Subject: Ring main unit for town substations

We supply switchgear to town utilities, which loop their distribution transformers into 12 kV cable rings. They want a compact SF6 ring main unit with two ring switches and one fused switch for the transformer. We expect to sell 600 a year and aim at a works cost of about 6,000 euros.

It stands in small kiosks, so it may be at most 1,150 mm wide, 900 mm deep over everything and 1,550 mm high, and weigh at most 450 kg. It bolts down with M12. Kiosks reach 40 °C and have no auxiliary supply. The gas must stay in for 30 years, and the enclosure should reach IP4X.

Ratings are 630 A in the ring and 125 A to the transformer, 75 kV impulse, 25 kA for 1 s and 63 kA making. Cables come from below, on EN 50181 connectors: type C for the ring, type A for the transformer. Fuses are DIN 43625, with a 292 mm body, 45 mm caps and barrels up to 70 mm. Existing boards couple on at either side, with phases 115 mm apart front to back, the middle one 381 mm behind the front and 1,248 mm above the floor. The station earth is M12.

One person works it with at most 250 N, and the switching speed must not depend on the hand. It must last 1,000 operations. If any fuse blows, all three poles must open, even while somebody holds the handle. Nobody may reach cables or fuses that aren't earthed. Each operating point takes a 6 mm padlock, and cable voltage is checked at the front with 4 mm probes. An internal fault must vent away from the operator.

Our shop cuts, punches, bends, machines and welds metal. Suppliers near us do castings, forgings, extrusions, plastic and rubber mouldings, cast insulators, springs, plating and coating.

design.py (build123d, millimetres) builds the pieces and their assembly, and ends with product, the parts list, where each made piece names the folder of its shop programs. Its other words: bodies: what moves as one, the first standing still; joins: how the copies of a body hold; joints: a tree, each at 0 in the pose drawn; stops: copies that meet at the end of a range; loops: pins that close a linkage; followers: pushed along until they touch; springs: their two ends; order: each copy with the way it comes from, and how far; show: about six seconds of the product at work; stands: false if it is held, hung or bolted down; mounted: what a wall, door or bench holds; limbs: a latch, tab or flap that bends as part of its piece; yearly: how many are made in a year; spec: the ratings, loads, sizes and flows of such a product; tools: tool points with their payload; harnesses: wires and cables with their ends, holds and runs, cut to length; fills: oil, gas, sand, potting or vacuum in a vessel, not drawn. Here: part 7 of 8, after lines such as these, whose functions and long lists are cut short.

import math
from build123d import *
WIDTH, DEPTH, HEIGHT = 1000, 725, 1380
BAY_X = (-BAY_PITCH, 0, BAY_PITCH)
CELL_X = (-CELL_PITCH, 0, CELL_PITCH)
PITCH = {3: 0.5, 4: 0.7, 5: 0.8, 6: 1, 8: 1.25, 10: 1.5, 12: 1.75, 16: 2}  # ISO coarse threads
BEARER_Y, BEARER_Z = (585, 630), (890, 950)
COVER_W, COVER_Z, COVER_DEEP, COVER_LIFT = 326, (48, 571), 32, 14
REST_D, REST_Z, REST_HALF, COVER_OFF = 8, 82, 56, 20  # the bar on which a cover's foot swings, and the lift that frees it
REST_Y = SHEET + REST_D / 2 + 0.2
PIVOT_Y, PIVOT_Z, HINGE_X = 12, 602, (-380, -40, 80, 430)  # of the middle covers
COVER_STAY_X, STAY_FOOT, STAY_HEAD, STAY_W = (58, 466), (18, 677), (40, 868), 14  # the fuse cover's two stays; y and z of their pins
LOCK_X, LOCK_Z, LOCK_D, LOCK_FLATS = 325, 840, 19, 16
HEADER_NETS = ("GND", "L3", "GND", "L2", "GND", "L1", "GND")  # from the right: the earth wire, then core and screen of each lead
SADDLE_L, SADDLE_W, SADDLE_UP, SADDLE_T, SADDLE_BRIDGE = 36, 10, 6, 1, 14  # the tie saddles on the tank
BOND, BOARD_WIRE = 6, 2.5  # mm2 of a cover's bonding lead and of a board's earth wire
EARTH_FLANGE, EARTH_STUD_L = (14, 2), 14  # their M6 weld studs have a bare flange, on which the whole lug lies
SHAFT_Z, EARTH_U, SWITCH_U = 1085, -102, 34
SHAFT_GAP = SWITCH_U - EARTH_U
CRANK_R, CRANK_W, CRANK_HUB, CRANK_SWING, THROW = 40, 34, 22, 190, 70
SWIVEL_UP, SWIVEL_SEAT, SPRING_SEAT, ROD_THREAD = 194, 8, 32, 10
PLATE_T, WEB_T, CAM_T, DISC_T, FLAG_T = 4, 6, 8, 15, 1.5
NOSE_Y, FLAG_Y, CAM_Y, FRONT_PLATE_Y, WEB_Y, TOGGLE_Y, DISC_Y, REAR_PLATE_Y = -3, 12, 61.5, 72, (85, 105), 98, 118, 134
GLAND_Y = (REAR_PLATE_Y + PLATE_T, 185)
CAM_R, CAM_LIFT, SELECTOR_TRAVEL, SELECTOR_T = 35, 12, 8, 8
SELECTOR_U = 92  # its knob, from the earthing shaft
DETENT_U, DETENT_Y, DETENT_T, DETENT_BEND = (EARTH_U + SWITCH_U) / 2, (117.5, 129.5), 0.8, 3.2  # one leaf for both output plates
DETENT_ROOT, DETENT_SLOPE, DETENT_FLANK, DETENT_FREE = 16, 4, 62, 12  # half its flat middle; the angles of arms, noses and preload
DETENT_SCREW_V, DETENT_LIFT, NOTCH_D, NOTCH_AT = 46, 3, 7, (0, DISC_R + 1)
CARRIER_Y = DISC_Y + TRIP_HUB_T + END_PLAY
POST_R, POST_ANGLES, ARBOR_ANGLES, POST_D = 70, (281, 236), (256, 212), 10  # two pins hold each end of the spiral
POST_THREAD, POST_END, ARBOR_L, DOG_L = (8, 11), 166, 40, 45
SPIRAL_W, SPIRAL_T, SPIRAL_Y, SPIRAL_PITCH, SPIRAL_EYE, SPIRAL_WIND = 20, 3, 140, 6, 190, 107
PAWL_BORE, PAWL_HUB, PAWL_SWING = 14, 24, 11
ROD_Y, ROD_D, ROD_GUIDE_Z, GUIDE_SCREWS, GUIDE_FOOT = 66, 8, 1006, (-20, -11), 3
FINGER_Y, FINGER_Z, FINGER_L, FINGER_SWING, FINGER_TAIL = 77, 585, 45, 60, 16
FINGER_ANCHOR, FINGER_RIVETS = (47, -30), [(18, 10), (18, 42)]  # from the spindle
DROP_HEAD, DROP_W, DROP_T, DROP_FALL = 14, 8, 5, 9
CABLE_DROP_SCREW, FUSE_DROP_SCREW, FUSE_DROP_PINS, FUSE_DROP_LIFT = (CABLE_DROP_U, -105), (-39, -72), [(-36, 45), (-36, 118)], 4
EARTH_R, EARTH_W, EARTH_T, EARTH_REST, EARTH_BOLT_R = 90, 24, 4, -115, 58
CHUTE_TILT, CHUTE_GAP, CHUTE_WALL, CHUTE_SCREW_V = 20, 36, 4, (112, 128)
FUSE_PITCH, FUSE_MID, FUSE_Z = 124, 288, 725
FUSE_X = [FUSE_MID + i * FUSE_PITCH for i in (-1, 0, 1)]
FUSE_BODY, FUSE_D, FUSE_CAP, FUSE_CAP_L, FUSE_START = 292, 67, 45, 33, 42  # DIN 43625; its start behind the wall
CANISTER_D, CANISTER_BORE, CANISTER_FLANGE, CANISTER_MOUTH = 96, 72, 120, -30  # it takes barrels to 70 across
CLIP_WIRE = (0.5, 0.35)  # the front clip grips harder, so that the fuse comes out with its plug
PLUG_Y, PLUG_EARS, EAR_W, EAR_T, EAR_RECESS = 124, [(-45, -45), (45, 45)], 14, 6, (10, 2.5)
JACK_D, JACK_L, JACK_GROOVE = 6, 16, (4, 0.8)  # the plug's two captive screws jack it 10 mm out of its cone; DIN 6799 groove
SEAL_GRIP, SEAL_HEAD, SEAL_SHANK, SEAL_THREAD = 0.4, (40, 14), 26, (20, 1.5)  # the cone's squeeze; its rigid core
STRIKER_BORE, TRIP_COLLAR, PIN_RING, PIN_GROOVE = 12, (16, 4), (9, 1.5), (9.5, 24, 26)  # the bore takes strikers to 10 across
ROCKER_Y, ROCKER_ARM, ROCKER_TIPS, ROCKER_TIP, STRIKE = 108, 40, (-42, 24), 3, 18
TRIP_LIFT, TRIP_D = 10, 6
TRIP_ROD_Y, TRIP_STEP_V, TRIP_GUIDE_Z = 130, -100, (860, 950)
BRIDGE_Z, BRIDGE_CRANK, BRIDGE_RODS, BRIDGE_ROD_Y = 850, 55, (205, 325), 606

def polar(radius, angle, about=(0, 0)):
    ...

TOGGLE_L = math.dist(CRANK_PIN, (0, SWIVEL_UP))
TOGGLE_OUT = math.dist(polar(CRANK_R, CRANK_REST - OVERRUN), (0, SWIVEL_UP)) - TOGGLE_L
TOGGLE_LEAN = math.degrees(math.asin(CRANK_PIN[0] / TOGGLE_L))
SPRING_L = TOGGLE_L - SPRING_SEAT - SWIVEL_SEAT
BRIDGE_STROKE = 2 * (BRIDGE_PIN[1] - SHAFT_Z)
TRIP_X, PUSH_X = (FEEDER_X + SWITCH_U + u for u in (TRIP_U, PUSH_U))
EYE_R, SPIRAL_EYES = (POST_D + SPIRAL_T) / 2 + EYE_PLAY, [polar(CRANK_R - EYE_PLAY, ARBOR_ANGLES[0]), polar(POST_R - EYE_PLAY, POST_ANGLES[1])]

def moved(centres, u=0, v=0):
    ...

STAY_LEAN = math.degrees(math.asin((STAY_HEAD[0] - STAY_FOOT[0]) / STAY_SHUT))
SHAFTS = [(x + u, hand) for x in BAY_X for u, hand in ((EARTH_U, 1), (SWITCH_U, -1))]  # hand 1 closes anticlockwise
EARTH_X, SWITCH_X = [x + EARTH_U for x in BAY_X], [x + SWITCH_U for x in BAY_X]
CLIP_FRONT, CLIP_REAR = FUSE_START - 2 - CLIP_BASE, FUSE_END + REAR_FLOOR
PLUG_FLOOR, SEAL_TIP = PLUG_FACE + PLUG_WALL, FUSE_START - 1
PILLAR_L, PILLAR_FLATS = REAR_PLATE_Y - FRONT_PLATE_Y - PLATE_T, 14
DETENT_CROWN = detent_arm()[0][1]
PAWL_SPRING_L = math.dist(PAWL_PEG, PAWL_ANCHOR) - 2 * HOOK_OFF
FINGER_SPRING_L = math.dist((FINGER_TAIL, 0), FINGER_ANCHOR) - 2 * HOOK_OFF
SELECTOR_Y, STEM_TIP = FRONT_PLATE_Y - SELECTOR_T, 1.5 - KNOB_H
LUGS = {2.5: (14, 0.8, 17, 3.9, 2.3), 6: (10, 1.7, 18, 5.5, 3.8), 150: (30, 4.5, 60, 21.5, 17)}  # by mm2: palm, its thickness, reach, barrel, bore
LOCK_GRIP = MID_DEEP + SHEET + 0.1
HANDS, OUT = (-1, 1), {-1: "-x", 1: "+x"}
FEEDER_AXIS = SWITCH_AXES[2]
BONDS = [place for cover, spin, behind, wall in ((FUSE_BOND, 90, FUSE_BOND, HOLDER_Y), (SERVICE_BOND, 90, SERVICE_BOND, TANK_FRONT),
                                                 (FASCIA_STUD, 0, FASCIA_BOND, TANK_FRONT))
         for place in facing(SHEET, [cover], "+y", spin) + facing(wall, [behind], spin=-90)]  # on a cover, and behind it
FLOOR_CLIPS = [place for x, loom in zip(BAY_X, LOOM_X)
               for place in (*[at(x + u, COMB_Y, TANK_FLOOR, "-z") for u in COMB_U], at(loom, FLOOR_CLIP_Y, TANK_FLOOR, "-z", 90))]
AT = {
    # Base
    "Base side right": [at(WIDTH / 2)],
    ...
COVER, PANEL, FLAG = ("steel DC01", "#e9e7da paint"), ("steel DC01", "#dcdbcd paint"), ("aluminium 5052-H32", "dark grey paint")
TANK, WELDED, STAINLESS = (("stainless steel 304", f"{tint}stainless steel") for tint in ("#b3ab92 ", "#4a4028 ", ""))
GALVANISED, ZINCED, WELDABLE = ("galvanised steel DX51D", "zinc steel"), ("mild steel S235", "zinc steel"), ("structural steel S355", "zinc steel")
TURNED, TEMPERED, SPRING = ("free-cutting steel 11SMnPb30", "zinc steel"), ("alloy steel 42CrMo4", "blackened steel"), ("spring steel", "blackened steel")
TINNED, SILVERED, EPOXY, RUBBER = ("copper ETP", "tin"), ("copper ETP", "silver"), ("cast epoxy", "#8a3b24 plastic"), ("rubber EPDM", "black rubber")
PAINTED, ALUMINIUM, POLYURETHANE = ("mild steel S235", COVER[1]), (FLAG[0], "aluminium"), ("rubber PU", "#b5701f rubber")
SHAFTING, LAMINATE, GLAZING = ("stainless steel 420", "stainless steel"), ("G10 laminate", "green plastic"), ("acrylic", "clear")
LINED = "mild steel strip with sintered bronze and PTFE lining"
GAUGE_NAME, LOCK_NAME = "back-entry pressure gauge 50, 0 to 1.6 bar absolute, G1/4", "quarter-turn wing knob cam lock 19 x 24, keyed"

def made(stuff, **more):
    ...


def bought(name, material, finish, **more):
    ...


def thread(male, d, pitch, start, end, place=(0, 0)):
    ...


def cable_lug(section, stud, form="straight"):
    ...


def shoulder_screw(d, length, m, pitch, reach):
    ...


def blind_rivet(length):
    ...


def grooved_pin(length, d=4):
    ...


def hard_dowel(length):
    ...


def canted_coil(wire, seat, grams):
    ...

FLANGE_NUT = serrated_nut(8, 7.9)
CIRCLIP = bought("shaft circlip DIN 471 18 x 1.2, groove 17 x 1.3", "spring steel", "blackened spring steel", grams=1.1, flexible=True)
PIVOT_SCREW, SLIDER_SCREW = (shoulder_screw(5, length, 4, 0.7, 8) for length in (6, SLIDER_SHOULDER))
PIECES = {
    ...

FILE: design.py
    "Rear fuse clip": made(SILVERED),
    "Rear clip washer": bought("conical spring washer 25 x 12.2 x 1.5, flat under its nut", "spring steel", "blackened steel", grams=4.4),
    "Rear clip nut": {"bought": "ISO4035 M12x1"},
    "Front clip spring": canted_coil(CLIP_WIRE[0], f"pin of {FUSE_CAP}", 2.6),
    "Rear clip spring": canted_coil(CLIP_WIRE[1], f"pin of {FUSE_CAP}", 1.8),
    "Contact spring": canted_coil(0.4, f"bore of {CANISTER_BORE}", 3.2),
    "Fuse seal": made(("silicone", "grey rubber")),
    "Seal core": made(LAMINATE, threads=[thread(True, *SEAL_THREAD, CLIP_FRONT, SEAL_TIP)]),
    "Seal core screw": {"bought": "ISO7380 M5x12"},
    "Fuse plug": made(("PA6-GF30 V0", "black plastic")),

    "Fuse plug screw": made(TURNED, threads=[thread(True, JACK_D, PITCH[JACK_D], -EAR_T, -JACK_L)]),
    "Plug screw washer": {"bought": "DIN6799 4"},
    "Trip pin": made(LAMINATE),
    "Trip pin O-ring": {"bought": "ORING {}x{}".format(*PIN_RING), "material": "silicone"},
    "Trip rocker": made(ZINCED),
    "Rocker pin": grooved_pin(12),
    "Trip bar": made(GALVANISED),
    "Trip bar lug": made(STAINLESS),
    "Trip bar screw": PIVOT_SCREW,
    "Trip rod": made(("mild steel S235", "#b3261c paint")),
    "Push rod": made(("steel C45", "zinc steel")),
    "Trip rod guide": made(STAINLESS),
    "Trip hub": made(TEMPERED),
    "Trip carrier": made(TEMPERED),
    "Arbor pin": hard_dowel(ARBOR_L),
    "Carrier dog": hard_dowel(DOG_L),
    "Trip spring": made(SPRING),
    "Trip pawl": made(TEMPERED),
    "Pawl shaft": made(TEMPERED, threads=[thread(True, 8, PITCH[8], DISC_Y + 2, DISC_Y - POST_THREAD[1])]),
    "Pawl nut": FLANGE_NUT,
    "Pawl peg": grooved_pin(25),
    "Pawl anchor": grooved_pin(16),
    "Pawl spring": made(SPRING),
    "Drive rear plate": made(ZINCED),
    "Feeder rear plate": made(ZINCED),
    "Drive front plate": made(ZINCED),
    "Drive pillar": made(TURNED, threads=[thread(True, 8, 1.25, PILLAR_L, PILLAR_L + 16)]),
    "Drive screw": {"bought": "ISO4017 M8x16"},
    "Loop clip": bought("nylon P-clip 12 mm, 10 wide, M4, black", "pa6", "black plastic", grams=0.95, flexible=True),
    "Loop clip screw": {"bought": "ISO7380 M4x8"},
    "Stop pin": made(("cold-heading steel C10C", "zinc steel")),
    "Stop bar": made(("steel C45", "zinc steel")),
    "Buffer": made(POLYURETHANE),
    "Front bush": bought("flanged composite bush 20 x 23 x 11.5, flange 30", LINED, "tin-plated steel", grams=12),
    "Operating shaft": made(TEMPERED),
    "Crank web": made(("structural steel S355", "blackened steel")),
    "Crank pin": made(("case-hardening steel 16MnCr5", "blackened steel")),
    "Spring rod": made(("steel C45", "zinc steel")),
    "Toggle spring": made(SPRING),
    "Spring swivel": made(("steel C45", "zinc steel")),
    "Spring rod nut": {"bought": "ISO7040 M10"},
    "Output plate": made(TEMPERED),
    "Detent leaf": made(SPRING, flexible=True),
    "Detent screw": {"bought": "ISO7380 M6x8"},
    "Earthing cam": made(WELDABLE),
    "Switch cam": made(WELDABLE),
    "Rod cam": made(WELDABLE),
    "Cam circlip": CIRCLIP,
    "Selector": made(WELDABLE),
    "Selector screw": SLIDER_SCREW,
    "Selector wave washer": bought("crest-to-crest wave spring 9 x 5.3, free 3.5, 25 N at 2", "spring steel", "blackened steel", grams=0.3),
    "Selector stem": made(WELDABLE),
    "Selector knob": made(("PA6", "black plastic")),
    "Flag arm": made(TURNED),
    "Feeder flag arm": made(TURNED),
    "Flag screw": {"bought": "ISO7380 M3x6"},
    "Earthing flag": made(FLAG),
    "Switch flag": made(FLAG),
    "Cover rod": made(TURNED),
    "Follower pin": grooved_pin(16),
    "Cover peg": made(("acetal (POM)", "white plastic")),
    "Peg stud": {"bought": "ROD M4x20"},
    "Rod collar": made(TURNED),
    "Collar pin": {"bought": "ISO2338 3x16"},
    "Rod guide": made(("acetal (POM)", "black plastic")),
    "Rod guide screw": {"bought": "ISO7380 M4x8"},
    "Cover finger": made(ZINCED),
    "Finger bracket": made(GALVANISED),
    "Finger bracket rivet": blind_rivet(8),
    "Finger spindle": PIVOT_SCREW,
    "Finger spindle nut": {"bought": "ISO4032 M4"},
    "Finger peg": grooved_pin(12),
    "Finger anchor": grooved_pin(16),
    "Finger spring": made(SPRING),
    "Cable drop bar": made(ZINCED),
    "Fuse drop bar": made(WELDABLE),
    "Drop bar screw": PIVOT_SCREW,
    "Fuse drop bar screw": SLIDER_SCREW,
    "Shelf": made(PANEL),
    "Shelf rivet": blind_rivet(8),
    "Shelf grommet": bought("rubber grommet for a 20 mm hole, 20 x 12, 2 mm panel", "rubber", "black rubber", flexible=True),
    "Fuse guard": made(PANEL),
    "Lead clip": bought("weld-on cable tie saddle 36 x 10 x 6, stainless, for ties to 7.6", "stainless steel 304", "stainless steel"),
    "Cabinet side right": made(PANEL),
    "Cabinet side left": made(PANEL),
    "Cabinet rivet": blind_rivet(10),
    "Wiring plug": bought("hole plug 50 mm, flat head 57, panel 0.8 to 3.2", "pa66", "light grey plastic", grams=7),
    "Cabinet roof": made(PANEL),
    "Roof rivet": blind_rivet(8),
    "Fascia rail": made(COVER),
    "Fascia rail rivet": blind_rivet(8),
    "Rail clinch nut": {"bought": "CLINCH M5"},
    "Roof clinch nut": {"bought": "CLINCH M5"},
    "Fascia": made(("steel DC01", "#a6aaaa paint")),
    "Window pane": made(GLAZING),
    "Gauge pane": made(GLAZING),
    "Fascia screw": {"bought": "ISO7380 M5x10", "finish": "blackened steel"},
    "Socket guard": made(("PA6-GF30", "black plastic")),
    "Guard screw": {"bought": "ISO7380 M3x6", "finish": "blackened steel"},
    "Test socket": bought("4 mm socket, safety type, hole 12.2 mm, 24 A, 1000 V", "pa6", "black plastic", grams=4.2, threads=[thread(True, 12, 1, -22, 0)]),
    "Test socket nut": bought("panel nut M12 x 1", "brass", "nickel", threads=[thread(False, 12, 1, 0, 3)]),
    "Test cap": made(("TPE", "black rubber")),
    "Coupling board": made(("FR4", "green plastic")),
    "Lever bar": made(WELDABLE),
    "Lever socket": made((TEMPERED[0], WELDABLE[1])),
    "Lever clip": bought("nylon pipe clip 16 mm", "pa66", "black plastic", flexible=True),
    "Lever clip rivet": blind_rivet(8),
    "Service cover": made(COVER),
    "Service cover screw": {"bought": "ISO7380 M5x30", "finish": "zinc steel"},
    "Service cover spacer": bought("plain steel sleeve 12 x 5.3 x 20", "mild steel", COVER[1]),
    "Fuse cover": made(COVER),
    "Fuse cover keeper": made(COVER),
    "Fuse cover ramp": made(COVER),
    "Bonding stud": bought("earthing weld stud M6 x 12 on a flange 14 x 2, stainless A2", "stainless steel 304", "stainless steel",
                           threads=[thread(True, 6, PITCH[6], EARTH_FLANGE[1] + 1, EARTH_STUD_L)]),
    "Bonding lug": cable_lug(BOND, 6),
    "Board earth lug": cable_lug(BOARD_WIRE, 6),
    "Bonding nut": {"bought": "ISO7040 M6"},
    "Hinge lug": made(COVER),
    "Hinge bracket": made(GALVANISED),
    "Hinge screw": PIVOT_SCREW,
    "Hinge rivet": blind_rivet(8),
    "Cover stay": made(ZINCED),
    "Stay lug": made(PAINTED),
    "Stay screw": shoulder_screw(5, PLATE_T, 4, 0.7, 8),
    "Lock housing": bought(LOCK_NAME, "zinc", "black paint", grams=35, threads=[thread(True, LOCK_D, 1, 0, -20)]),
    "Lock wing": bought(LOCK_NAME, "zinc", "black paint", grams=45, threads=[thread(False, 5, 0.8, -LOCK_GRIP - 3, 8 - LOCK_GRIP)]),
    "Lock cylinder": bought(LOCK_NAME, "brass", "#9a8a68 brass", grams=12),
    "Lock nut": bought("panel nut M19 x 1", "mild steel", "zinc steel", threads=[thread(False, LOCK_D, 1, 0, 3)]),
    "Lock tongue": bought("quarter-turn tongue 35 mm, 8 mm square", "mild steel", "zinc steel"),
    "Lock screw": {"bought": "ISO7380 M5x10"},
    "Cable cover": made(COVER),
    "Hook strip right": made(COVER),
    "Hook strip left": made(COVER),
    "Cover rivet": blind_rivet(8),
    "Cover stud": made(STAINLESS),
    "Foot clip": made(COVER),
    "Cover catch": made(COVER),
    "Cable cover ramp": made(COVER),
    "Handle": made((STAINLESS[0], "polished stainless steel")),
    "Handle screw": {"bought": "ISO7380 M4x10"},
    "Bridge buffer": made(POLYURETHANE),
    "Bridge collar": made(STAINLESS),
}


# Names of copies
def every(*names):
    return [f"{name}-{i + 1}" for name in names for i in range(len(AT[name]))]


def one(name, index=0):
    return every(name)[index]


def share(index, count, *names):
    """The copies that belong to one of several like bays, shafts or sides."""
    return [copy for name in names for copy in every(name)[index * len(AT[name]) // count:(index + 1) * len(AT[name]) // count]]


def joined(how, copies, hosts):
    """Each host takes an equal share of the copies."""
    copies, hosts = (every(v) if isinstance(v, str) else v for v in (copies, hosts))
    return [[copy, hosts[i * len(hosts) // len(copies)], how] for i, copy in enumerate(copies)]


def point(name, index=0, z=0):
    return [round(v, 3) for v in (AT[name][index] * Pos(0, 0, z)).position]


THREE = range(3)
X, Y, Z = [1, 0, 0], [0, 1, 0], [0, 0, 1]
LEFT, RIGHT, FRONT, REAR, BELOW, ABOVE = [-1, 0, 0], X, [0, -1, 0], Y, [0, 0, -1], Z
SIDES = (LEFT, RIGHT)
SOCKETS = [f"{kind} {bay + 1}" for bay in THREE for kind in ("earth", "switch")]
OUTPUTS, HUBS, FLAG_ARMS = every("Output plate", "Trip carrier"), every("Output plate", "Trip hub"), every("Flag arm", "Feeder flag arm")
TANK_SHAFTS = [one(name, bay) for bay in THREE for name in ("Earthing shaft", "Rotor front stub")]
STOP_PINS = [every("Stop pin")[start:end] for start, end in ((0, 2), (2, 4), (4, 8))]
FRONT_RIBS, BACK_RIBS = every("Long front rib", "Short front rib"), every("Short back rib")
HOOK_STRIPS = [one(name, bay) for bay in THREE for name in ("Hook strip left", "Hook strip right")]
CELL_WALLS = list(zip(every("Base side left", "Partition left"), every("Partition right", "Base side right")))
LEFT_RIVETS, RIGHT_RIVETS = (share(k, 2, "Cell back rivet", "Runner rivet", "Sill rivet") for k in (0, 1))
EARTH_STUDS = {f"{host}-1": [one("Bonding stud", k) for k in studs]  # those on painted sheet are masked in the coating
               for host, studs in (("Fuse cover", [0]), ("Holding plate", [1]), ("Service cover", [2]), ("Fascia", [4]), ("Tank body", [3, 5, 6, 7, 8]))}
WALL_RIVETS = [LEFT_RIVETS, *[share(k, 4, "Partition rivet") for k in range(4)], RIGHT_RIVETS]

# Tank seams are TIG welded, plain studs are drawn-arc welded, the covers' lugs are spot welded
JOINS = [
    *[["Tank body-1", copy, "weld"] for copy in every("Tank side", "Tank lid", "Shaft gland", "Drive boss", "Valve boss", "Pipe boss", "Earth boss",
                                                      "Trip rod guide", "Disc pad", "Bushing pad", "Canister pad", "Tank rib", "Lead clip") + FRONT_RIBS],
    *joined("weld", "Disc stud", "Disc pad"), *joined("weld", "Bushing stud", "Bushing pad"), *joined("weld", "Holding stud", "Canister pad"),
    *joined("weld", "Port stud", "Port pad"), *joined("weld", "Gauge pipe", "Pipe boss"),
    *[[one("Tank side", k), copy, "weld"] for k in (0, 1) for copy in share(k, 2, "Port doubler", "Port collar", "Side stiffener", "Side rib", "Port pad")],
    *joined("weld", every("Tank side", "Roof rib") + BACK_RIBS, "Tank lid"), *joined("weld", "Cage stud", ["Tank side-1"]),
    *joined("weld", "Tank side", "Long front rib"), *joined("weld", "Side stiffener", "Short front rib"),
    *joined("weld", "Side rib", 2 * every("Long front rib", "Tank rib")),
    *joined("weld", "Tank stay", FRONT_RIBS), *joined("weld", "Tank stay", "Tank lid"),
    *joined("weld", "Stay stud", share(0, 2, "Tank stay")), *joined("weld", share(1, 2, "Tank stay"), "Cross bearer"),
    *joined("weld", every("Side stiffener", "Bearer stud") + every("Rail stud")[1::2], "Cross bearer"),
    *joined("weld", every("Rail stud")[0::2], "Short front rib"), *joined("weld", "Support stud", "Long front rib"),
    *joined("weld", "Gauge block", "Gauge pipe"), *joined("weld", "Trip bar lug", "Holding plate"), *joined("braze", "Earthing lug", "Star link"),
    *joined("braze", "Earth stud", "Earth boss"), *joined("weld", "Bail eye", ["Bushing plate-3"]), *joined("weld", "Sill ledge", "Sill"),
    *joined("weld", "Stay lug", every("Fuse cover", "Fascia rail")),
    *joined("weld", "Crank web", "Operating shaft"), *[[pin, one("Drive front plate", bay), "weld"] for bay in THREE for pin in STOP_PINS[bay]],
    *joined("weld", "Hinge lug", every("Service cover", "Fuse cover")), *joined("weld", "Fuse cover keeper", "Fuse cover"),
    *joined("weld", "Cover catch", "Cable cover"), *joined("weld", "Foot clip", "Cable cover"), *joined("weld", "Cover stud", HOOK_STRIPS),
    *joined("weld", "Cable cover ramp", "Cable cover"), *joined("weld", "Fuse cover ramp", "Fuse cover"),
    *joined("weld", "Service cover spacer", "Service cover"), *joined("weld", "Rest arm", "Sill"), *joined("weld", "Rest arm", "Rest bar"),
    *joined("weld", "Fuse guard", "Shelf"),
    *joined("weld", "Lever socket", "Lever bar"), *joined("weld", "Selector stem", "Selector"),
    *[[stud, host, "weld"] for host, studs in EARTH_STUDS.items() for stud in studs], *joined("glue", every("Window pane", "Gauge pane"), "Fascia"),
    *joined("solder", "Test socket", "Coupling board"), *joined("solder", "Screen pin", "Bushing screen"), *joined("braze", "Canister boss", "Canister ring"),
    *[join for insert in ("Bushing screen", "Screen pin") for join in joined("overmould", every("Ring bushing", "Feeder bushing"), insert)],
    *joined("overmould", "Fuse canister", "Canister boss"), *joined("solder", "Port cup", "Port conductor"), *joined("overmould", "Port bushing", "Port cup"),
    *joined("snap", "Front clip spring", "Front fuse clip"), *joined("snap", "Rear clip spring", "Rear fuse clip"),
    *joined("snap", "Contact spring", "Front fuse clip"), *joined("clamp", "Front clip spring", "Fuse"),
    *joined("press", "Buffer", "Stop bar"), *joined("press", FLAG_ARMS, HUBS), *joined("press", "Follower pin", "Cover rod"),
    *joined("overmould", "Ring bushing", "Ring conductor"), *joined("overmould", "Feeder bushing", "Feeder conductor"),
    *joined("overmould", "Port bushing", "Port conductor"), *joined("overmould", "Port plug", "Port plug core"),
    *joined("overmould", "Rotor", "Rotor front stub"), *joined("overmould", "Rotor", "Rotor rear stub"),
    *joined("overmould", "Fuse canister", "Canister ring"), *joined("overmould", "Fuse canister", "Canister terminal"),
    *joined("overmould", "Fuse seal", "Seal core"), *joined("snap", "Plug screw washer", "Fuse plug screw"),
    *joined("glue", "Gauge dial", "Gauge case"), *joined("press", every("Gauge pointer", "Gauge window"), "Gauge case"),
    *joined("press", "Port plug", "Port bushing"), *joined("press", "Dowel plug", "Port doubler"), *joined("snap", "Splitter plate", "Arc chute"),
    *joined("press", "Bearing outer ring", "Shaft gland"), *joined("press", "Bearing inner ring", TANK_SHAFTS),
    *joined("press", "Shaft seal", 2 * every("Shaft gland")),
    *joined("press", "Rear bush", "Bearing plate"), *joined("press", "Front bush", "Drive front plate"), *joined("press", "Bridge pin", "Bridge bar"),
    *joined("press", "Bridge crank", ["Earthing shaft-3"]), *joined("press", "Crank web", "Crank pin"), *joined("press", "Rocker pin", "Fuse plug"),
    *joined("press", "Pawl peg", "Trip pawl"), *joined("press", "Pawl anchor", "Trip hub"), *joined("press", "Selector knob", "Selector stem"),
    *joined("press", every("Arbor pin", "Carrier dog"), "Trip carrier"),
    *joined("press", "Finger peg", "Cover finger"), *joined("press", "Finger anchor", "Finger bracket"), *joined("press", "Toggle spring", "Spring rod"),
    *joined("press", ["Rod collar-1", "Cover rod-3"], "Collar pin"),
    *joined("snap", "Cam circlip", "Operating shaft"), *joined("snap", "Wiring plug", every("Cabinet side left", "Cabinet side right")),
    *joined("press", "Guide bush", "Bridge guide"), *joined("snap", "Guide circlip", "Bridge guide"),
    *joined("press", "Bridge buffer", 2 * every("Bridge guide")), *joined("weld", "Bridge collar", "Bridge rod"),
    *joined("snap", "Test cap", "Fascia"), *joined("snap", "Lever clip", "Lever bar"),
    *joined("snap", "Earth slot plug", every("Base side left", "Base side right")),
]

BODIES = {"frame": ["Tank body-1"]}
JOINTS, STOPS, LOOPS, FOLLOWERS, SPRINGS, LIMBS = [], [], [], [], [], []


def moves(name, copies, kind, place, axis, span, on="frame", **more):
    BODIES[name] = copies
    JOINTS.append({"name": name, "type": kind, "on": on, "moves": name, "at": list(place), "axis": axis, **({"range": span} if span else {}), **more})


def stop(joint, value, *between):
    STOPS.append({"joint": joint, "at": value, "between": list(between)})


def follows(joint, *between, **how):
    FOLLOWERS.append({"joint": joint, "between": list(between), **how})


def sprung(name, index, length, start, end):
    SPRINGS.append({"copy": one(name, index), "from": [start, point(name, index)], "to": [end, point(name, index, length)]})


# Each socket winds its toggle spring; past dead centre the crank pin reaches the end of its slot and throws the contacts on to the buffer
for k, (name, (x, hand)) in enumerate(zip(SOCKETS, SHAFTS)):
    bay, closing, earthing = k // 2, [0, -hand, 0], hand > 0
    cams = share(bay, 3, "Earthing cam", "Rod cam") if earthing else share(bay, 3, "Switch cam")
    poles = (share(bay, 3, "Earthing shaft", "Earthing lug", "Earthing blade", "Earthing screw", "Earthing spring", "Earthing nut", "Star link",
                   "Star screw", "Star lug", "Star lug screw", "Earthing flag") if earthing else
             share(bay, 3, "Rotor", "Rotor front stub", "Rotor rear stub", "Switch blade", "Blade screw", "Blade spring", "Blade nut", "Switch flag"))
    moves(name, share(k, 6, "Operating shaft", "Crank web", "Crank pin", "Cam circlip") + cams, "hinge", (x, FRONT_PLATE_Y, SHAFT_Z), closing,
          [0, CRANK_SWING], **({"after": {f"selector {bay + 1}": SELECTOR_TRAVEL}} if earthing else {}))
    poles += share(k, 6, "Bearing inner ring", "Flag screw") + [HUBS[k], FLAG_ARMS[k]]
    if name == "switch 3":
        output = "trip carrier"
        moves(output, every("Trip carrier", "Arbor pin", "Carrier dog", "Trip spring"), "hinge", (x, CARRIER_Y, SHAFT_Z), closing, [-1, THROW + 1])
        moves(f"{name} contacts", poles + every("Pawl shaft", "Pawl nut", "Pawl anchor", "Pawl spring"), "hinge", (x, CARRIER_Y, SHAFT_Z), closing, [-THROW, 0],
              on=output, after={name: CRANK_SWING, "striker 2": STRIKE}, holds_by=["Trip pawl-1", "Trip carrier-1"])
    else:
        output = f"{name} contacts"
        moves(output, poles, "hinge", (x, GLAND_Y[0], SHAFT_Z), closing, [-1, THROW + 1])
    moves(f"{name} swivel", share(k, 6, "Spring swivel"), "hinge", point("Spring swivel", k), [0, hand, 0], [-1, 2 * TOGGLE_LEAN + 1])
    lean = polar(1, 90 + hand * TOGGLE_LEAN)
    moves(f"{name} spring rod", share(k, 6, "Spring rod", "Toggle spring", "Spring rod nut"), "slide", point("Spring swivel", k), [lean[0], 0, lean[1]],
          [-TOGGLE_OUT, TOGGLE_L - SWIVEL_UP + CRANK_R], on=f"{name} swivel")
    LOOPS.append({"between": [f"{name} spring rod", name], "at": point("Spring rod", k), "axis": Y})
    follows(output, OUTPUTS[k], one("Crank pin", k), pushed=True)
    root, end = -hand * DETENT_ROOT, -hand * SHAFT_GAP
    LIMBS.append({"name": f"{name} detent", "of": one("Detent leaf", bay), "axis": [0, hand, 0], "range": [0, DETENT_LIFT],
                  "at": [BAY_X[bay] + DETENT_U + root, sum(DETENT_Y) / 2, SHAFT_Z + DETENT_CROWN],
                  "box": [[min(root, end), DETENT_Y[0] - REAR_PLATE_Y - 1, DETENT_SCREW_V], [max(root, end), 0, DETENT_CROWN + 10]]})
    follows(f"{name} detent", f"{name} detent", OUTPUTS[k], toward=-1)
    sprung("Toggle spring", k, SPRING_L, f"{name} spring rod", f"{name} swivel")
    stop(name, 0, HUBS[k], one("Buffer", k))
    stop(name, CRANK_SWING, OUTPUTS[k], one("Buffer", k))

# The selector bars one socket of its bay; earthing pushes the cover rod down and frees the covers
EARTHED = [{f"selector {n}": SELECTOR_TRAVEL, f"earth {n}": CRANK_SWING} for n in (1, 2, 3)]
for bay, x in enumerate(EARTH_X):
    n = bay + 1
    moves(f"selector {n}", share(bay, 3, "Selector", "Selector stem", "Selector knob"), "slide", (x + SELECTOR_U, SELECTOR_Y, SHAFT_Z), X,
          [0, SELECTOR_TRAVEL], holds_by=[one("Selector wave washer", bay), one("Selector", bay)])
    for end in (0, SELECTOR_TRAVEL):
        stop(f"selector {n}", end, one("Selector", bay), STOP_PINS[bay][0])
    moves(f"cover rod {n}", share(bay, 3, "Cover rod", "Follower pin", "Cover peg", "Peg stud"), "slide", (x, ROD_Y, ROD_GUIDE_Z), BELOW, [0, CAM_LIFT])
    follows(f"cover rod {n}", one("Follower pin", bay), one("Rod cam", bay), pushed=True)
    moves(f"cover finger {n}", share(bay, 3, "Cover finger", "Finger peg"), "hinge", (x, FINGER_Y, FINGER_Z), X, [0, FINGER_SWING])
    follows(f"cover finger {n}", one("Cover finger", bay), one("Cover rod", bay), toward=-1)
    sprung("Finger spring", bay, FINGER_SPRING_L, f"cover finger {n}", "frame")
    moves(f"cable cover {n}", share(bay, 3, "Cable cover", "Hook strip right", "Hook strip left", "Cover rivet", "Cover stud",
                                    "Cover catch", "Cable cover ramp", "Foot clip", "Handle", "Handle screw"),
          "turn-slide", (CELL_X[bay], REST_Y, REST_Z - COVER_LIFT), Z, {"slide": [0, COVER_LIFT], "turn": [0, 60]}, about=X,
          after={**EARTHED[bay], f"cable cover {n}.slide": COVER_LIFT}, lifts_off=True, holds_by="hand")
BODIES["cover rod 3"] += every("Rod collar", "Collar pin")

# The feeder's earthing shaft also lowers the bridge behind the fuses
BODIES["earth 3 contacts"] += ["Bridge crank-1", "Yoke pin-1"]
moves("earthing bridge", every("Bridge bar", "Bridge finger", "Bridge pin", "Bridge screw", "Bridge spring", "Bridge nut", "Bridge rod", "Bridge rod screw",
                               "Bridge lug screw", "Bridge lug nut", "Bridge post", "Bridge post screw", "Bridge collar", "Bridge washer", "Bridge washer screw",
                               "Bridge yoke", "Yoke screw", "Yoke track", "Track screw") + ["Braid lug-4"],
      "slide", (BRIDGE_RODS[0], BRIDGE_ROD_Y, BEARER_Z[0]), BELOW, [-6, BRIDGE_STROKE + 6])
follows("earthing bridge", "Yoke track-1", "Yoke pin-1", toward=1)

# A striker drives its pin out; rocker, bar and push rod unhook the pawl, and the spiral throws the contacts open; the lever's OFF stroke winds it again
for k, x in enumerate(FUSE_X):
    moves(f"striker {k + 1}", share(k, 3, "Trip pin", "Trip pin O-ring"), "slide", (x, PLUG_Y, FUSE_Z), FRONT, [0, STRIKE], holds_by="load")
    stop(f"striker {k + 1}", 0, one("Trip pin", k), one("Seal core", k))
    stop(f"striker {k + 1}", STRIKE, one("Trip pin", k), one("Fuse plug", k))
    moves(f"rocker {k + 1}", share(k, 3, "Trip rocker"), "hinge", point("Trip rocker", k), LEFT, [0, 27])
    follows(f"rocker {k + 1}", one("Trip rocker", k), one("Trip pin", k), toward=-1)
moves("trip bar", ["Trip bar-1"], "hinge", point("Trip bar"), X, [0, 18])
follows("trip bar", "Trip bar-1", *every("Trip rocker"), toward=-1)
for rod, x in (("Trip rod", TRIP_X), ("Push rod", PUSH_X)):
    moves(rod.lower(), every(rod), "slide", (x, TRIP_ROD_Y, TRIP_GUIDE_Z[0]), Z, [0, TRIP_LIFT])
    follows(rod.lower(), one(rod), "Trip bar-1", toward=-1)
moves("trip pawl", every("Trip pawl", "Pawl peg"), "hinge", point("Pawl shaft", 0, CARRIER_Y), FRONT, [0, PAWL_SWING], on="switch 3 contacts")
follows("trip pawl", "Trip pawl-1", "Trip carrier-1", "Push rod-1", toward=-1)
sprung("Pawl spring", 0, PAWL_SPRING_L, "switch 3 contacts", "trip pawl")
SPIRAL_TIPS = [polar(EYE_R, angle, eye) for angle, eye in zip((ARBOR_ANGLES[0] + SPIRAL_EYE, POST_ANGLES[1] - SPIRAL_EYE), SPIRAL_EYES)]
SPIRAL_ENDS = [[round(x, 3), SPIRAL_Y + SPIRAL_W / 2, round(z, 3)] for x, z in moved(SPIRAL_TIPS, *FEEDER_AXIS)]
SPRINGS.append({"copy": "Trip spring-1", "from": ["trip carrier", SPIRAL_ENDS[0]], "to": ["switch 3 contacts", SPIRAL_ENDS[1]]})

moves("fuse cover", every("Fuse cover", "Fuse cover keeper", "Fuse cover ramp", "Lock housing", "Lock nut") + share(1, 2, "Hinge lug")
      + share(0, 2, "Stay lug", "Stay screw") + ["Bonding stud-1", "Bonding lug-1", "Bonding nut-1"], "hinge", (HINGE_X[2], PIVOT_Y, PIVOT_Z), X, [0, 90],
      after={**EARTHED[2], "lock": 90}, holds_by="hand")
stop("fuse cover", 0, "Fuse cover-1", "Fascia rail-1")
for k, x in enumerate(COVER_STAY_X):
    moves(f"cover stay {k + 1}", share(k, 2, "Cover stay"), "hinge", (x, *STAY_FOOT), LEFT, [-1, 110], on="fuse cover")
    LOOPS.append({"between": [f"cover stay {k + 1}", "frame"], "type": "slot", "at": [x, *STAY_HEAD], "axis": X, "along": [0, *polar(1, 90 - STAY_LEAN)]})
    stop("fuse cover", 90, one("Cover stay", k), one("Stay screw", k + 2))
moves("lock", every("Lock wing", "Lock cylinder", "Lock tongue", "Lock screw"), "hinge", point("Lock wing"), Y, [0, 90], on="fuse cover")

# An open cable cover lets its drop bar fall beside the selector's tooth, so that the load switch stays barred; the fuse cover's falls into the earthing cam
for k, (bar, ramp) in enumerate(zip(every("Cable drop bar", "Fuse drop bar"), every("Cable cover ramp", "Fuse cover ramp"))):
    screw, lift = (point("Drop bar screw", k), COVER_OFF) if k in THREE else (point("Fuse drop bar screw"), FUSE_DROP_LIFT)
    moves(f"drop bar {k + 1}", [bar], "slide", screw, Z, [-DROP_FALL, lift])
    follows(f"drop bar {k + 1}", bar, ramp, toward=-1)


# Order of assembly
def put(copies, way=None, travel=40):
    step = {"put": [copies] if isinstance(copies, str) else list(copies)}
    return {**step, "from": way, "travel": travel} if way else step


def route(copies, *path):
    return {**put(copies), "path": [list(leg) for leg in path]}


def group(name, first, *more):
    return {"group": name, "steps": [put(first), *more]}


def both_sides(*names, travel=40, inward=False):
    return [put(share(k, 2, *names), SIDES[k ^ inward], travel) for k in (0, 1)]


def cast(name, index, *inserts, unit=()):
    """An insulator as it leaves its mould."""
    return group(f"{name} {index + 1}".lower(), [*[one(insert, index) for insert in inserts], *unit], put(one(name, index), ABOVE, 120))


def units(name, count):
    return [f"@{name} {i + 1}" for i in range(count)]


def bolted(copies, screw, spring, nut, aside=(0, 0, 0)):
    """The screw goes in from the front, spring and nut from behind; between two poles they come from aside."""
    return [route(copies(name), (0, off, 0), *[aside] * any(aside)) for name, off in ((screw, -48), (spring, 27), (nut, 15))]


def rotor_group(bay):
    along = polar(1, 90 + THROW)
    mine = lambda name: share(bay, 3, name)
    return group(f"switch {bay + 1}", f"@rotor {bay + 1}", put(mine("Switch blade"), [along[0], 0, along[1]], 130),
                 *bolted(mine, "Blade screw", "Blade spring", "Blade nut", (-100 * along[1], 0, 100 * along[0])))


def earthing_group(bay):
    mine = lambda name: share(bay, 3, name)
    outward, inward = ([u, 0, v] for u, v in (polar(1, EARTH_REST), polar(-1, EARTH_REST)))
    return group(f"earthing switch {bay + 1}", mine("Star link"), put(mine("Earthing lug"), outward), put(mine("Earthing blade"), outward, 80),
                 put(mine("Earthing shaft"), inward), put(mine("Star screw") + mine("Star lug"), outward), put(mine("Star lug screw"), outward),
                 *bolted(mine, "Earthing screw", "Earthing spring", "Earthing nut"))


def busbar_group(phase):
    mine = lambda name: [copy for pole in range(phase, 9, 3) for copy in share(pole, 9, name)]
    return group(f"busbar {phase + 1}", one("Busbar", phase), put(mine("Upper contact"), REAR), put(mine("Upper contact screw"), FRONT),
                 put(units("chute", 9)[phase::3], LEFT, 60), put(mine("Chute screw"), REAR))


def toggle_group(k):
    mine = lambda name: share(k, 6, name)
    lean = polar(1, 90 + SHAFTS[k][1] * TOGGLE_LEAN)
    up = [lean[0], 0, lean[1]]
    return group(f"toggle {k + 1}", mine("Operating shaft"), put(mine("Crank web"), REAR, 60), put(mine("Spring rod"), up),
                 put(mine("Crank pin"), FRONT, 50), put(mine("Toggle spring"), up, 220), put(mine("Spring swivel"), up, 60), put(mine("Spring rod nut"), up))


def plug_group(k):
    mine = lambda *names: share(k, 3, *names)
    return group(f"fuse plug {k + 1}", mine("Seal core"), put(mine("Fuse seal"), REAR, 100), put(mine("Front fuse clip"), REAR),
                 put(mine("Contact spring", "Front clip spring"), REAR), put(f"@trip pin {k + 1}", FRONT, 120), put(mine("Fuse plug"), FRONT, 60),
                 put(mine("Seal core screw", "Fuse plug screw"), FRONT), *[put(clip, [way, 0, way]) for clip, way in zip(mine("Plug screw washer"), HANDS)],
                 put(mine("Trip rocker"), FRONT), put(mine("Rocker pin"), LEFT), put(mine("Fuse"), REAR))


def cell_group(bay):
    mine = lambda *names: share(bay, 3, *names)
    rivets = WALL_RIVETS[2 * bay:2 * bay + 2]
    walls = [step for k in (0, 1) for step in (put(CELL_WALLS[bay][k], SIDES[k]), put(rivets[k][:2], SIDES[k]))]
    low, high = ([step for k in (0, 1) for step in (put(one("Runner", 4 * bay + 2 * k + deck), SIDES[1 - k]), put(rivets[k][2 + 2 * deck:][:2], SIDES[k]))]
                 for deck in (0, 1))
    return group(f"cell {bay + 1}", mine("Cell back"), *walls, put(f"@sill {bay + 1}", ABOVE, 620), put(rivets[0][6:] + rivets[1][6:], FRONT),
                 *low, put(mine("Rear gland plate"), ABOVE, 600), put(mine("Gland plate"), ABOVE, 600),
                 put(mine("Gland plate screw", "Cable grommet"), ABOVE), *high, put(mine("Cleat rail"), ABOVE, 450),
                 put(mine("Cleat rail rivet"), ABOVE, 20), put(mine("Cable cleat"), FRONT), put(mine("Cleat bolt"), FRONT, 70),
                 put(mine("Cleat nut"), REAR))


def cover_group(bay):
    mine = lambda *names: share(bay, 3, *names)
    return group(f"cable cover {bay + 1}", mine("Cable cover"), put(mine("Cover catch", "Cable cover ramp", "Foot clip"), REAR),
                 put(units("hook strip", 6)[2 * bay:2 * bay + 2], REAR), *[put(share(2 * bay + k, 6, "Cover rivet"), SIDES[k]) for k in (0, 1)],
                 put(mine("Handle"), FRONT), put(mine("Handle screw"), REAR))


def interlock_steps(bay):
    mine = lambda *names: share(bay, 3, *names)
    return [route(mine("Rod guide"), (0, 0, 54), (0, -90, 0)), put(mine("Rod guide screw", "Peg stud"), FRONT, 80), put(mine("Cover peg"), FRONT, 130),
            put(mine("Earthing cam", "Switch cam"), FRONT, 80), put(mine("Rod cam"), FRONT, 80), put(mine("Follower pin"), FRONT, 80)]


def bond(k, way):
    """One end of a bonding lead goes on its stud."""
    return [put(one(name, k), way, 15) for name in ("Bonding lug", "Bonding nut")]


def hinges(k):
    return [put(share(k, 2, "Hinge lug"), REAR), put(share(k, 2, "Hinge bracket"), REAR), put(share(k, 2, "Hinge screw"), LEFT, 20)]


SUBASSEMBLIES = [
    *[group(f"tank side {k + 1}", one("Tank side", k), put(share(k, 2, "Side stiffener", "Side rib", "Port pad"), SIDES[1 - k]),
            put(share(k, 2, "Port stud"), SIDES[1 - k]),
            put(share(k, 2, "Port collar"), SIDES[k]), put(one("Port doubler", k), SIDES[k])) for k in (0, 1)],
    group("tank lid", "Tank lid-1", put(every("Roof rib"), BELOW), put(BACK_RIBS, FRONT)),
    group("gauge pipe", "Gauge pipe-1", put("Gauge block-1", LEFT)),
    *[group(f"screen {k + 1}", one("Bushing screen", k), put(one("Screen pin", k), ABOVE)) for k in range(9)],
    *[group(f"canister ring {k + 1}", one("Canister ring", k), put(one("Canister boss", k), ABOVE)) for k in THREE],
    *[cast("Ring bushing", k, "Ring conductor", unit=[f"@screen {k + 1}"]) for k in range(6)],
    *[cast("Feeder bushing", k, "Feeder conductor", unit=[f"@screen {k + 7}"]) for k in THREE],
    *[group(f"port bushing {k + 1}", one("Port conductor", k), put(one("Port cup", k), SIDES[k // 3]), put(one("Port bushing", k), ABOVE, 120))
      for k in range(6)],
    *[cast("Port plug", k, "Port plug core") for k in range(6)],
    *[cast("Fuse canister", k, "Canister terminal", unit=[f"@canister ring {k + 1}"]) for k in THREE],
    *[cast("Rotor", k, "Rotor front stub", "Rotor rear stub") for k in THREE],
    group("holding plate", "Holding plate-1", put(every("Trip bar lug") + EARTH_STUDS["Holding plate-1"], FRONT)),
    *[group(f"contact rail {k + 1}", one("Contact rail", k), put(share(k, 3, "Lower contact"), REAR),
            put(share(k, 3, "Lower contact screw"), FRONT)) for k in THREE],
    *[rotor_group(k) for k in THREE],
    *[earthing_group(k) for k in THREE],
    *[group(f"bearing plate {k + 1}", one("Bearing plate", k), put(share(k, 3, "Rear bush"), FRONT)) for k in THREE],
    group("bridge", "Bridge bar-1", put(every("Bridge pin"), FRONT), put(share(0, 2, "Bridge finger"), FRONT), put(share(1, 2, "Bridge finger"), REAR),
          *bolted(every, "Bridge screw", "Bridge spring", "Bridge nut"),
          put(every("Bridge post") + ["Braid lug-4"], REAR), put(every("Bridge post screw", "Bridge lug screw"), FRONT),
          put("Bridge lug nut-1", REAR)),
    *[group(f"bridge guide {k + 1}", one("Bridge guide", k), put(one("Guide bush", 2 * k), BELOW), put(one("Guide bush", 2 * k + 1), ABOVE)) for k in (0, 1)],
    *[group(f"bridge rod {k + 1}", one("Bridge rod", k), put(one("Bridge collar", k), BELOW, 50)) for k in (0, 1)],
    group("earth terminal", "Earth boss-1", put("Earth stud-1", BELOW, 60)),
    group("feeder bushing plate", "Bushing plate-3", put(every("Bail eye"), FRONT)),
    *[group(f"chute {k + 1}", one("Arc chute", k), put(share(k, 9, "Splitter plate"),
                                                       [math.sin(math.radians(CHUTE_TILT)), 0, -math.cos(math.radians(CHUTE_TILT))], 50))
      for k in range(9)],
    *[busbar_group(k) for k in THREE],
    *[group(f"buffer {k + 1}", one("Stop bar", k), put(one("Buffer", k), REAR)) for k in range(6)],
    *[group(f"output plate {k + 1}", OUTPUTS[k], put(one("Flag arm", k), FRONT)) for k in range(5)],
    *[group(f"front plate {k + 1}", one("Drive front plate", k), put(STOP_PINS[k], FRONT), put(share(k, 3, "Front bush"), FRONT)) for k in THREE],
    *[toggle_group(k) for k in range(6)],
    *[group(f"selector {k + 1}", one("Selector", k), put(one("Selector stem", k), FRONT)) for k in THREE],
    group("trip carrier", "Trip carrier-1", put(every("Arbor pin", "Carrier dog"), REAR)),
    group("trip hub", "Trip hub-1", put(every("Feeder flag arm", "Pawl anchor"), FRONT), put(every("Pawl shaft"), REAR), put("@trip carrier", REAR),
          put("Trip pawl-1", REAR, 50), put("Pawl peg-1", FRONT), route("Pawl spring-1", (8, 0, 0), (0, -40, 0)), put(every("Pawl nut"), FRONT)),
    *[group(f"trip pin {k + 1}", one("Trip pin", k), put(one("Trip pin O-ring", k), REAR)) for k in THREE],
    *[group(f"rear clip {k + 1}", one("Rear fuse clip", k), put(one("Rear clip spring", k), FRONT)) for k in THREE],
    *[plug_group(k) for k in THREE],
    *[group(f"sill {k + 1}", one("Sill", k), put(share(k, 3, "Rest arm", "Sill ledge"), FRONT), put(one("Rest bar", k), BELOW)) for k in THREE],
    *[cell_group(k) for k in THREE],
    group("shelf", "Shelf-1", put("Fuse guard-1", ABOVE), put(every("Finger bracket"), BELOW), put(every("Lever clip", "Shelf grommet"), ABOVE),
          put(every("Finger bracket rivet", "Lever clip rivet"), ABOVE),
          put(every("Cover finger"), LEFT), put(every("Finger spindle", "Finger peg", "Finger anchor"), LEFT), put(every("Finger spindle nut"), RIGHT),
          put(every("Finger spring"), [0, FINGER_ANCHOR[1], FINGER_TAIL - FINGER_ANCHOR[0]], 60)),
    group("fascia rail", "Fascia rail-1", put(every("Rail clinch nut") + share(1, 2, "Stay lug"), REAR), *both_sides("Cover stay"),
          *[put(one("Stay screw", k + 2), SIDES[k]) for k in (0, 1)]),
    group("roof", "Cabinet roof-1", put(every("Roof clinch nut"), REAR)),
    group("fascia", "Fascia-1", put(EARTH_STUDS["Fascia-1"], REAR), put(every("Socket guard", "Test socket"), FRONT),
          put(every("Test socket nut", "Window pane", "Gauge pane"), REAR), put(every("Coupling board"), REAR), put(every("Guard screw", "Test cap"), FRONT),
          *bond(4, REAR)),
    group("lever", "Lever socket-1", put("Lever bar-1", RIGHT)),
    group("service cover", "Service cover-1", put(every("Service cover spacer") + EARTH_STUDS["Service cover-1"], REAR), *hinges(0), *bond(2, REAR)),
    group("fuse cover", "Fuse cover-1", put(every("Fuse cover keeper", "Fuse cover ramp") + share(0, 2, "Stay lug") + EARTH_STUDS["Fuse cover-1"], REAR),
          *hinges(1), put(every("Lock housing", "Lock wing", "Lock cylinder"), FRONT), put("Lock nut-1", REAR), *bond(0, REAR)),
    *[group(f"hook strip {k + 1}", strip, put(share(k, 6, "Cover stud"), REAR)) for k, strip in enumerate(HOOK_STRIPS)],
    *[cover_group(k) for k in THREE],
]

TANK_STEPS = [
    # The shell, with roof and back open
    put(FRONT_RIBS, REAR), put("Tank rib-1", ABOVE),
    put(["Disc pad-1", "@earth terminal"], BELOW), put(every("Disc stud"), BELOW),
    put(every("Shaft gland", "Drive boss", "Valve boss", "Pipe boss", "Trip rod guide", "Bushing pad", "Canister pad"), FRONT),
    put(every("Bushing stud", "Holding stud") + ["@gauge pipe"], FRONT),
    put(every("Lead clip")[:len(FLOOR_CLIPS)], BELOW), put(every("Lead clip")[len(FLOOR_CLIPS):] + EARTH_STUDS["Tank body-1"], FRONT),
    put("@tank side 1", LEFT), put("@tank side 2", RIGHT), put("Cross bearer-1", REAR, 150), put(every("Rail stud"), ABOVE),
    put("Earth collector-1", ABOVE), put("Earth riser-1", ABOVE), put(units("bridge guide", 2), ABOVE, 90),
    put(["Braid screw-4", "Earth riser screw-1"], ABOVE), route("Braid nut-4", (0, 0, -20), (0, -60, 0)),
    put(every("Guide circlip"), BELOW),
    put(every("Bearer stud"), REAR), put(every("Cage stud"), RIGHT), put(every("Tank stay"), REAR, 540), put(every("Support stud", "Stay stud"), ABOVE),
    # The bridge's rods hang in their guides until the shafts are in
    put(share(0, 2, "Bridge buffer"), BELOW), put(share(1, 2, "Bridge buffer"), ABOVE), route(units("bridge rod", 2), (0, 0, -175), (0, 140, 0)),
    put(every("Bridge washer"), ABOVE), put(every("Bridge washer screw"), ABOVE),

    # What passes through its walls
    put("Disc gasket-1", BELOW), put("Bursting disc-1", BELOW), put("Disc ring-1", BELOW), put(every("Disc nut"), BELOW),
    put(every("Bushing O-ring", "Canister O-ring"), FRONT), put(units("ring bushing", 6) + units("feeder bushing", 3), FRONT, 150),
    put(units("fuse canister", 3), FRONT, 480), put(every("Bushing plate")[:2] + ["@feeder bushing plate", "@holding plate"], FRONT, 130),
    put(every("Bushing nut", "Holding nut"), FRONT),
    put(share(0, 2, "Shaft seal"), FRONT), put(share(1, 2, "Shaft seal"), FRONT),
    *[put(share(k, 6, "Bearing outer ring", "Bearing inner ring"), FRONT) for k in range(6)],
    # The current paths, from the bottom up
    *[route(every(name), (0, 0, 50), (0, -45, 0), (0, 0, 850)) for name in ("Front dropper", "Middle dropper", "Rear dropper")],
    put(every("Left tail bar", "Middle tail bar", "Right tail bar"), REAR, 120), put(every("Dropper foot screw", "Tail bar screw"), REAR),
    put(every("Dropper brace"), ABOVE, 700), put(every("Brace screw"), ABOVE),
    put(every("Canister post"), ABOVE), put(every("Front feeder bar", "Middle feeder bar", "Rear feeder bar"), ABOVE, 600),
    put(every("Canister post screw"), ABOVE),
    route(units("contact rail", 3), (0, 0, 45), (0, 35, 0), (0, 0, 430)), put(every("Rail nut"), ABOVE),
    put(every("Dropper top screw", "Feeder bar screw"), REAR, 25),
    {**put(units("switch", 3) + units("earthing switch", 3), REAR, 640),
     "aside": {copy: [0, 0, -BRIDGE_STROKE] for copy in every("Bridge rod", "Bridge collar", "Bridge washer", "Bridge washer screw")}},
    put(units("bearing plate", 3), REAR, 110), put(every("Bearer nut"), REAR),
    put("@bridge", REAR, 130), put(every("Bridge rod screw", "Bridge crank"), REAR),
    put("Bridge yoke-1", REAR), put("Yoke track-1", REAR), put(every("Yoke screw", "Track screw", "Yoke pin"), REAR),
    # Each braid comes in on its shaft or on the bridge; its free lug is now bolted to the collector
    route(every("Braid lug")[:3], (0, 0, 10), (25, 0, 0), (0, 0, 420)), route(every("Braid screw")[:3], (0, 0, 60), (40, 0, 0), (0, 0, 370)),
    route(every("Braid nut")[:3], (0, 0, -20), (0, -45, 0), (75, 0, 0), (0, 0, 480)),
    put("Bridge lug-1", BELOW), put("Braid screw-5", ABOVE), put("Braid nut-5", BELOW),
    put(every("Busbar support"), ABOVE, 200), put(every("Support nut"), ABOVE),
    *both_sides("Port O-ring", inward=True), put(units("port bushing", 6)[:3], RIGHT), put(units("port bushing", 6)[3:], LEFT),
    *both_sides("Port plate", travel=110, inward=True), *both_sides("Port nut", inward=True),
    put(units("busbar", 3), ABOVE, 240), put(every("Busbar end screw"), REAR, 25), put(every("Support screw"), FRONT, 32),
    *[route(every(name), (38, 0, 0), (0, 200, 0)) for name in ("Desiccant", "Desiccant cage", "Cage nut")],
    # Shut, leak-tested and filled
    put("@tank lid", REAR, 600), put(every("Valve seal", "Gauge seal"), FRONT), put("Fill valve-1", FRONT),
    put(every("Gauge case", "Gauge dial", "Gauge pointer", "Gauge window"), FRONT),
    *[{**put(plug, SIDES[k // 3], 60), "turn": {"at": point("Port plug", k), "axis": X, "angle": 90}} for k, plug in enumerate(units("port plug", 6))],
    *both_sides("Dowel plug"),
    # The looms are laid on the tank while its underside is free
    *[route(share(k, 2, "Screen pin nut"), (0, 0, 7), (0, -40, 0)) for k in (0, 1)], put(every("Board earth lug"), FRONT, 15),
    put(every("Bonding nut")[len(BONDS):], FRONT, 15),
]

ORDER = [
    *SUBASSEMBLIES, group("tank", "Tank body-1", *TANK_STEPS),
    # Base
    put("@cell 1"), put(share(0, 2, "Cell spacer"), RIGHT), put("@cell 2", RIGHT), put(share(1, 2, "Cell spacer"), RIGHT), put("@cell 3", RIGHT),
    *both_sides("Front tie rivet", "Back tie rivet", inward=True), *both_sides("Base side rivet"),
    put("Earth bar-1", RIGHT, WIDTH), put(every("Earth bolt"), REAR, 60), put(every("Earth nut")[:-1], FRONT, 55), put(every("Earth terminal nut"), FRONT),
    *both_sides("Earth slot plug"),
    put("@tank", ABOVE, 200), put(every("Step spacer"), REAR), *both_sides("Tank rivet", "Step rivet"),
    # The tank's earth lead is bolted on through the open plenum, which the rear panel then shuts
    put("Tank earth lug-1", BELOW), put("Tank earth bolt-1", BELOW), put("Tank earth lug-2", REAR), put("Tank lead bolt-1", REAR, 60),
    put(every("Earth nut")[-1], FRONT, 55), route("Rear panel-1", (0, 0, 420), (0, 40, 0)), put(every("Rear panel rivet"), REAR),
    route(units("cable cover", 3), (0, 0, COVER_OFF), (0, -100, 0)), route("@shelf", (0, 0, 34), (0, -180, 0)), route("@lever", (0, 0, 30), (0, -140, 0)),
    # Fuse gear and drives
    *[put(copies, FRONT, 480) for copies in (units("rear clip", 3), every("Rear clip washer"), every("Rear clip nut"))],
    put("Trip spring-1", FRONT, 150), put(every("Drive rear plate", "Feeder rear plate"), FRONT, 150), put(every("Drive pillar"), FRONT),
    route("Push rod-1", (0, 0, -136), (0, -150, 0)), put("Trip bar-1", FRONT, 150), *both_sides("Trip bar screw", travel=20, inward=True),
    put(units("fuse plug", 3), FRONT, 600), route("Trip rod-1", (0, 0, 125), (0, -150, 0)), route("@trip hub", (0, -60, 0), (0, 0, 30), (0, -120, 0)),
    put(units("buffer", 6), FRONT, 150), put(units("output plate", 5), FRONT, 150),
    put(every("Detent leaf"), FRONT, 150), put(every("Detent screw"), FRONT, 150),
    route("@toggle 1", (0, -14.8, 0), (10, 0, -24), (0, -150, 0)), put(units("toggle", 6)[1:], FRONT, 150),
    put(units("front plate", 3), FRONT, 100), put(every("Drive screw", "Loop clip"), FRONT), put(every("Loop clip screw"), FRONT),
    route(every("Cable drop bar"), (0, 0, 84), (0, -100, 0)), put("Fuse drop bar-1", FRONT), put(every("Drop bar screw", "Fuse drop bar screw"), FRONT),
    put(units("selector", 3), FRONT), put(every("Selector wave washer"), FRONT), put(every("Selector screw"), FRONT),
    # Cabinet and middle covers; the feeder's interlock rod is set with the fuse cover in place
    route(every("Cover rod"), (0, 0, 23), (0, -90, 0)), *interlock_steps(0), *interlock_steps(1),
    put("Cabinet side left-1", LEFT), put("Cabinet side right-1", RIGHT), *both_sides("Cabinet rivet", "Shelf rivet", "Wiring plug"),
    route("@fascia rail", (-2.5, 0, 0), (0, -80, 0)), put(every("Fascia rail rivet"), FRONT), *bond(1, FRONT), *bond(3, FRONT),
    put(["@service cover", "@fuse cover"], FRONT, 110), put(every("Service cover screw"), FRONT),
    put(every("Hinge rivet"), ABOVE), *[route(copy, (0, 12, 0), (0, 0, 95), (0, -80, 0)) for copy in every("Lock tongue", "Lock screw")],
    route("Rod collar-1", (0, 0, 10), (0, 16, 0), (-30, 0, 0), (0, 0, 85), (0, -110, 0)), route("Collar pin-1", (-30, 0, 0), (0, 0, 85), (0, -100, 0)),
    *[route(one("Stay screw", k), (12 * hand, 0, 0), (0, 0, -22), (-40 * hand, 0, 0), (0, 22, 0), (0, 0, 277), (0, -90, 0))
      for k, hand in enumerate(HANDS)],
    *interlock_steps(2), put(every("Cam circlip"), FRONT, 80), put(every("Earthing flag", "Switch flag"), FRONT), put(every("Flag screw"), FRONT),
    put("@roof", ABOVE, 60), put(every("Roof rivet"), ABOVE),
    *[route(copy, (0, -30, 0), (0, 0, 25), (0, -180, 0)) for copy in ("Bonding lug-6", "Bonding nut-6")],
    put("@fascia", FRONT), put(every("Fascia screw", "Selector knob"), FRONT),
]


# Supply: the 12 kV ring, 630 A, at the type C bushings; there is no auxiliary supply or motor, and the main circuit is all bars.
# Test leads: each cable bushing's capacitive screen (33 uA at most) goes by RG58 to its bay's coupling board, where 330 pF and the lead's own capacity
# divide the voltage down to 130 to 200 V at the test socket, and a gas arrester limits it. The leads' screens are earthed at the board only, so that no
# fault current takes them; 2.5 mm2 earths the board on a stud of the tank.
# An earth fault, 25 kA for 1 s, runs in copper of at least 150 mm2 in full section all the way: braid, collector, riser, stud, lead and earth bar. In service these carry nothing.
# 6 mm2 bonds the fuse cover, the service cover and the fascia.
def spot(place):
    return [round(v, 2) for v in place.position]


def heading(place):
    return [round(v, 3) for v in place.x_axis.direction]


def lug_end(name, index, on, stud, section, mouth=None):
    """A lug that is drawn; the lead leaves its mouth along x."""
    reach, barrel = LUGS[section][2:4]
    place = AT[name][index] * (mouth or Pos(reach, 0, barrel / 2 + 0.1))
    return {"on": on, "drawn": one(name, index), "by": f"ring M{stud}", "mm2": section, "at": spot(place), "out": heading(place)}


def tied(saddle, d):
    place = saddle * Pos(0, 0, SADDLE_UP + d / 2)
    return {"tie": one("Lead clip", AT["Lead clip"].index(saddle)), "at": spot(place), "along": heading(place)}


def lead(name, after, start, end, run, wire):
    return {"name": name, "after": after, "ends": {"a": start, "b": end}, "runs": [["a", *run, "b"]], "wires": [["PE", "a.1", "b.1", wire]]}


CORE_PINS = {phase: HEADER_NETS.index(phase) + 1 for phase in ("L1", "L2", "L3")}  # each lead's screen takes the next pin
TAP_AMPS = 0.001
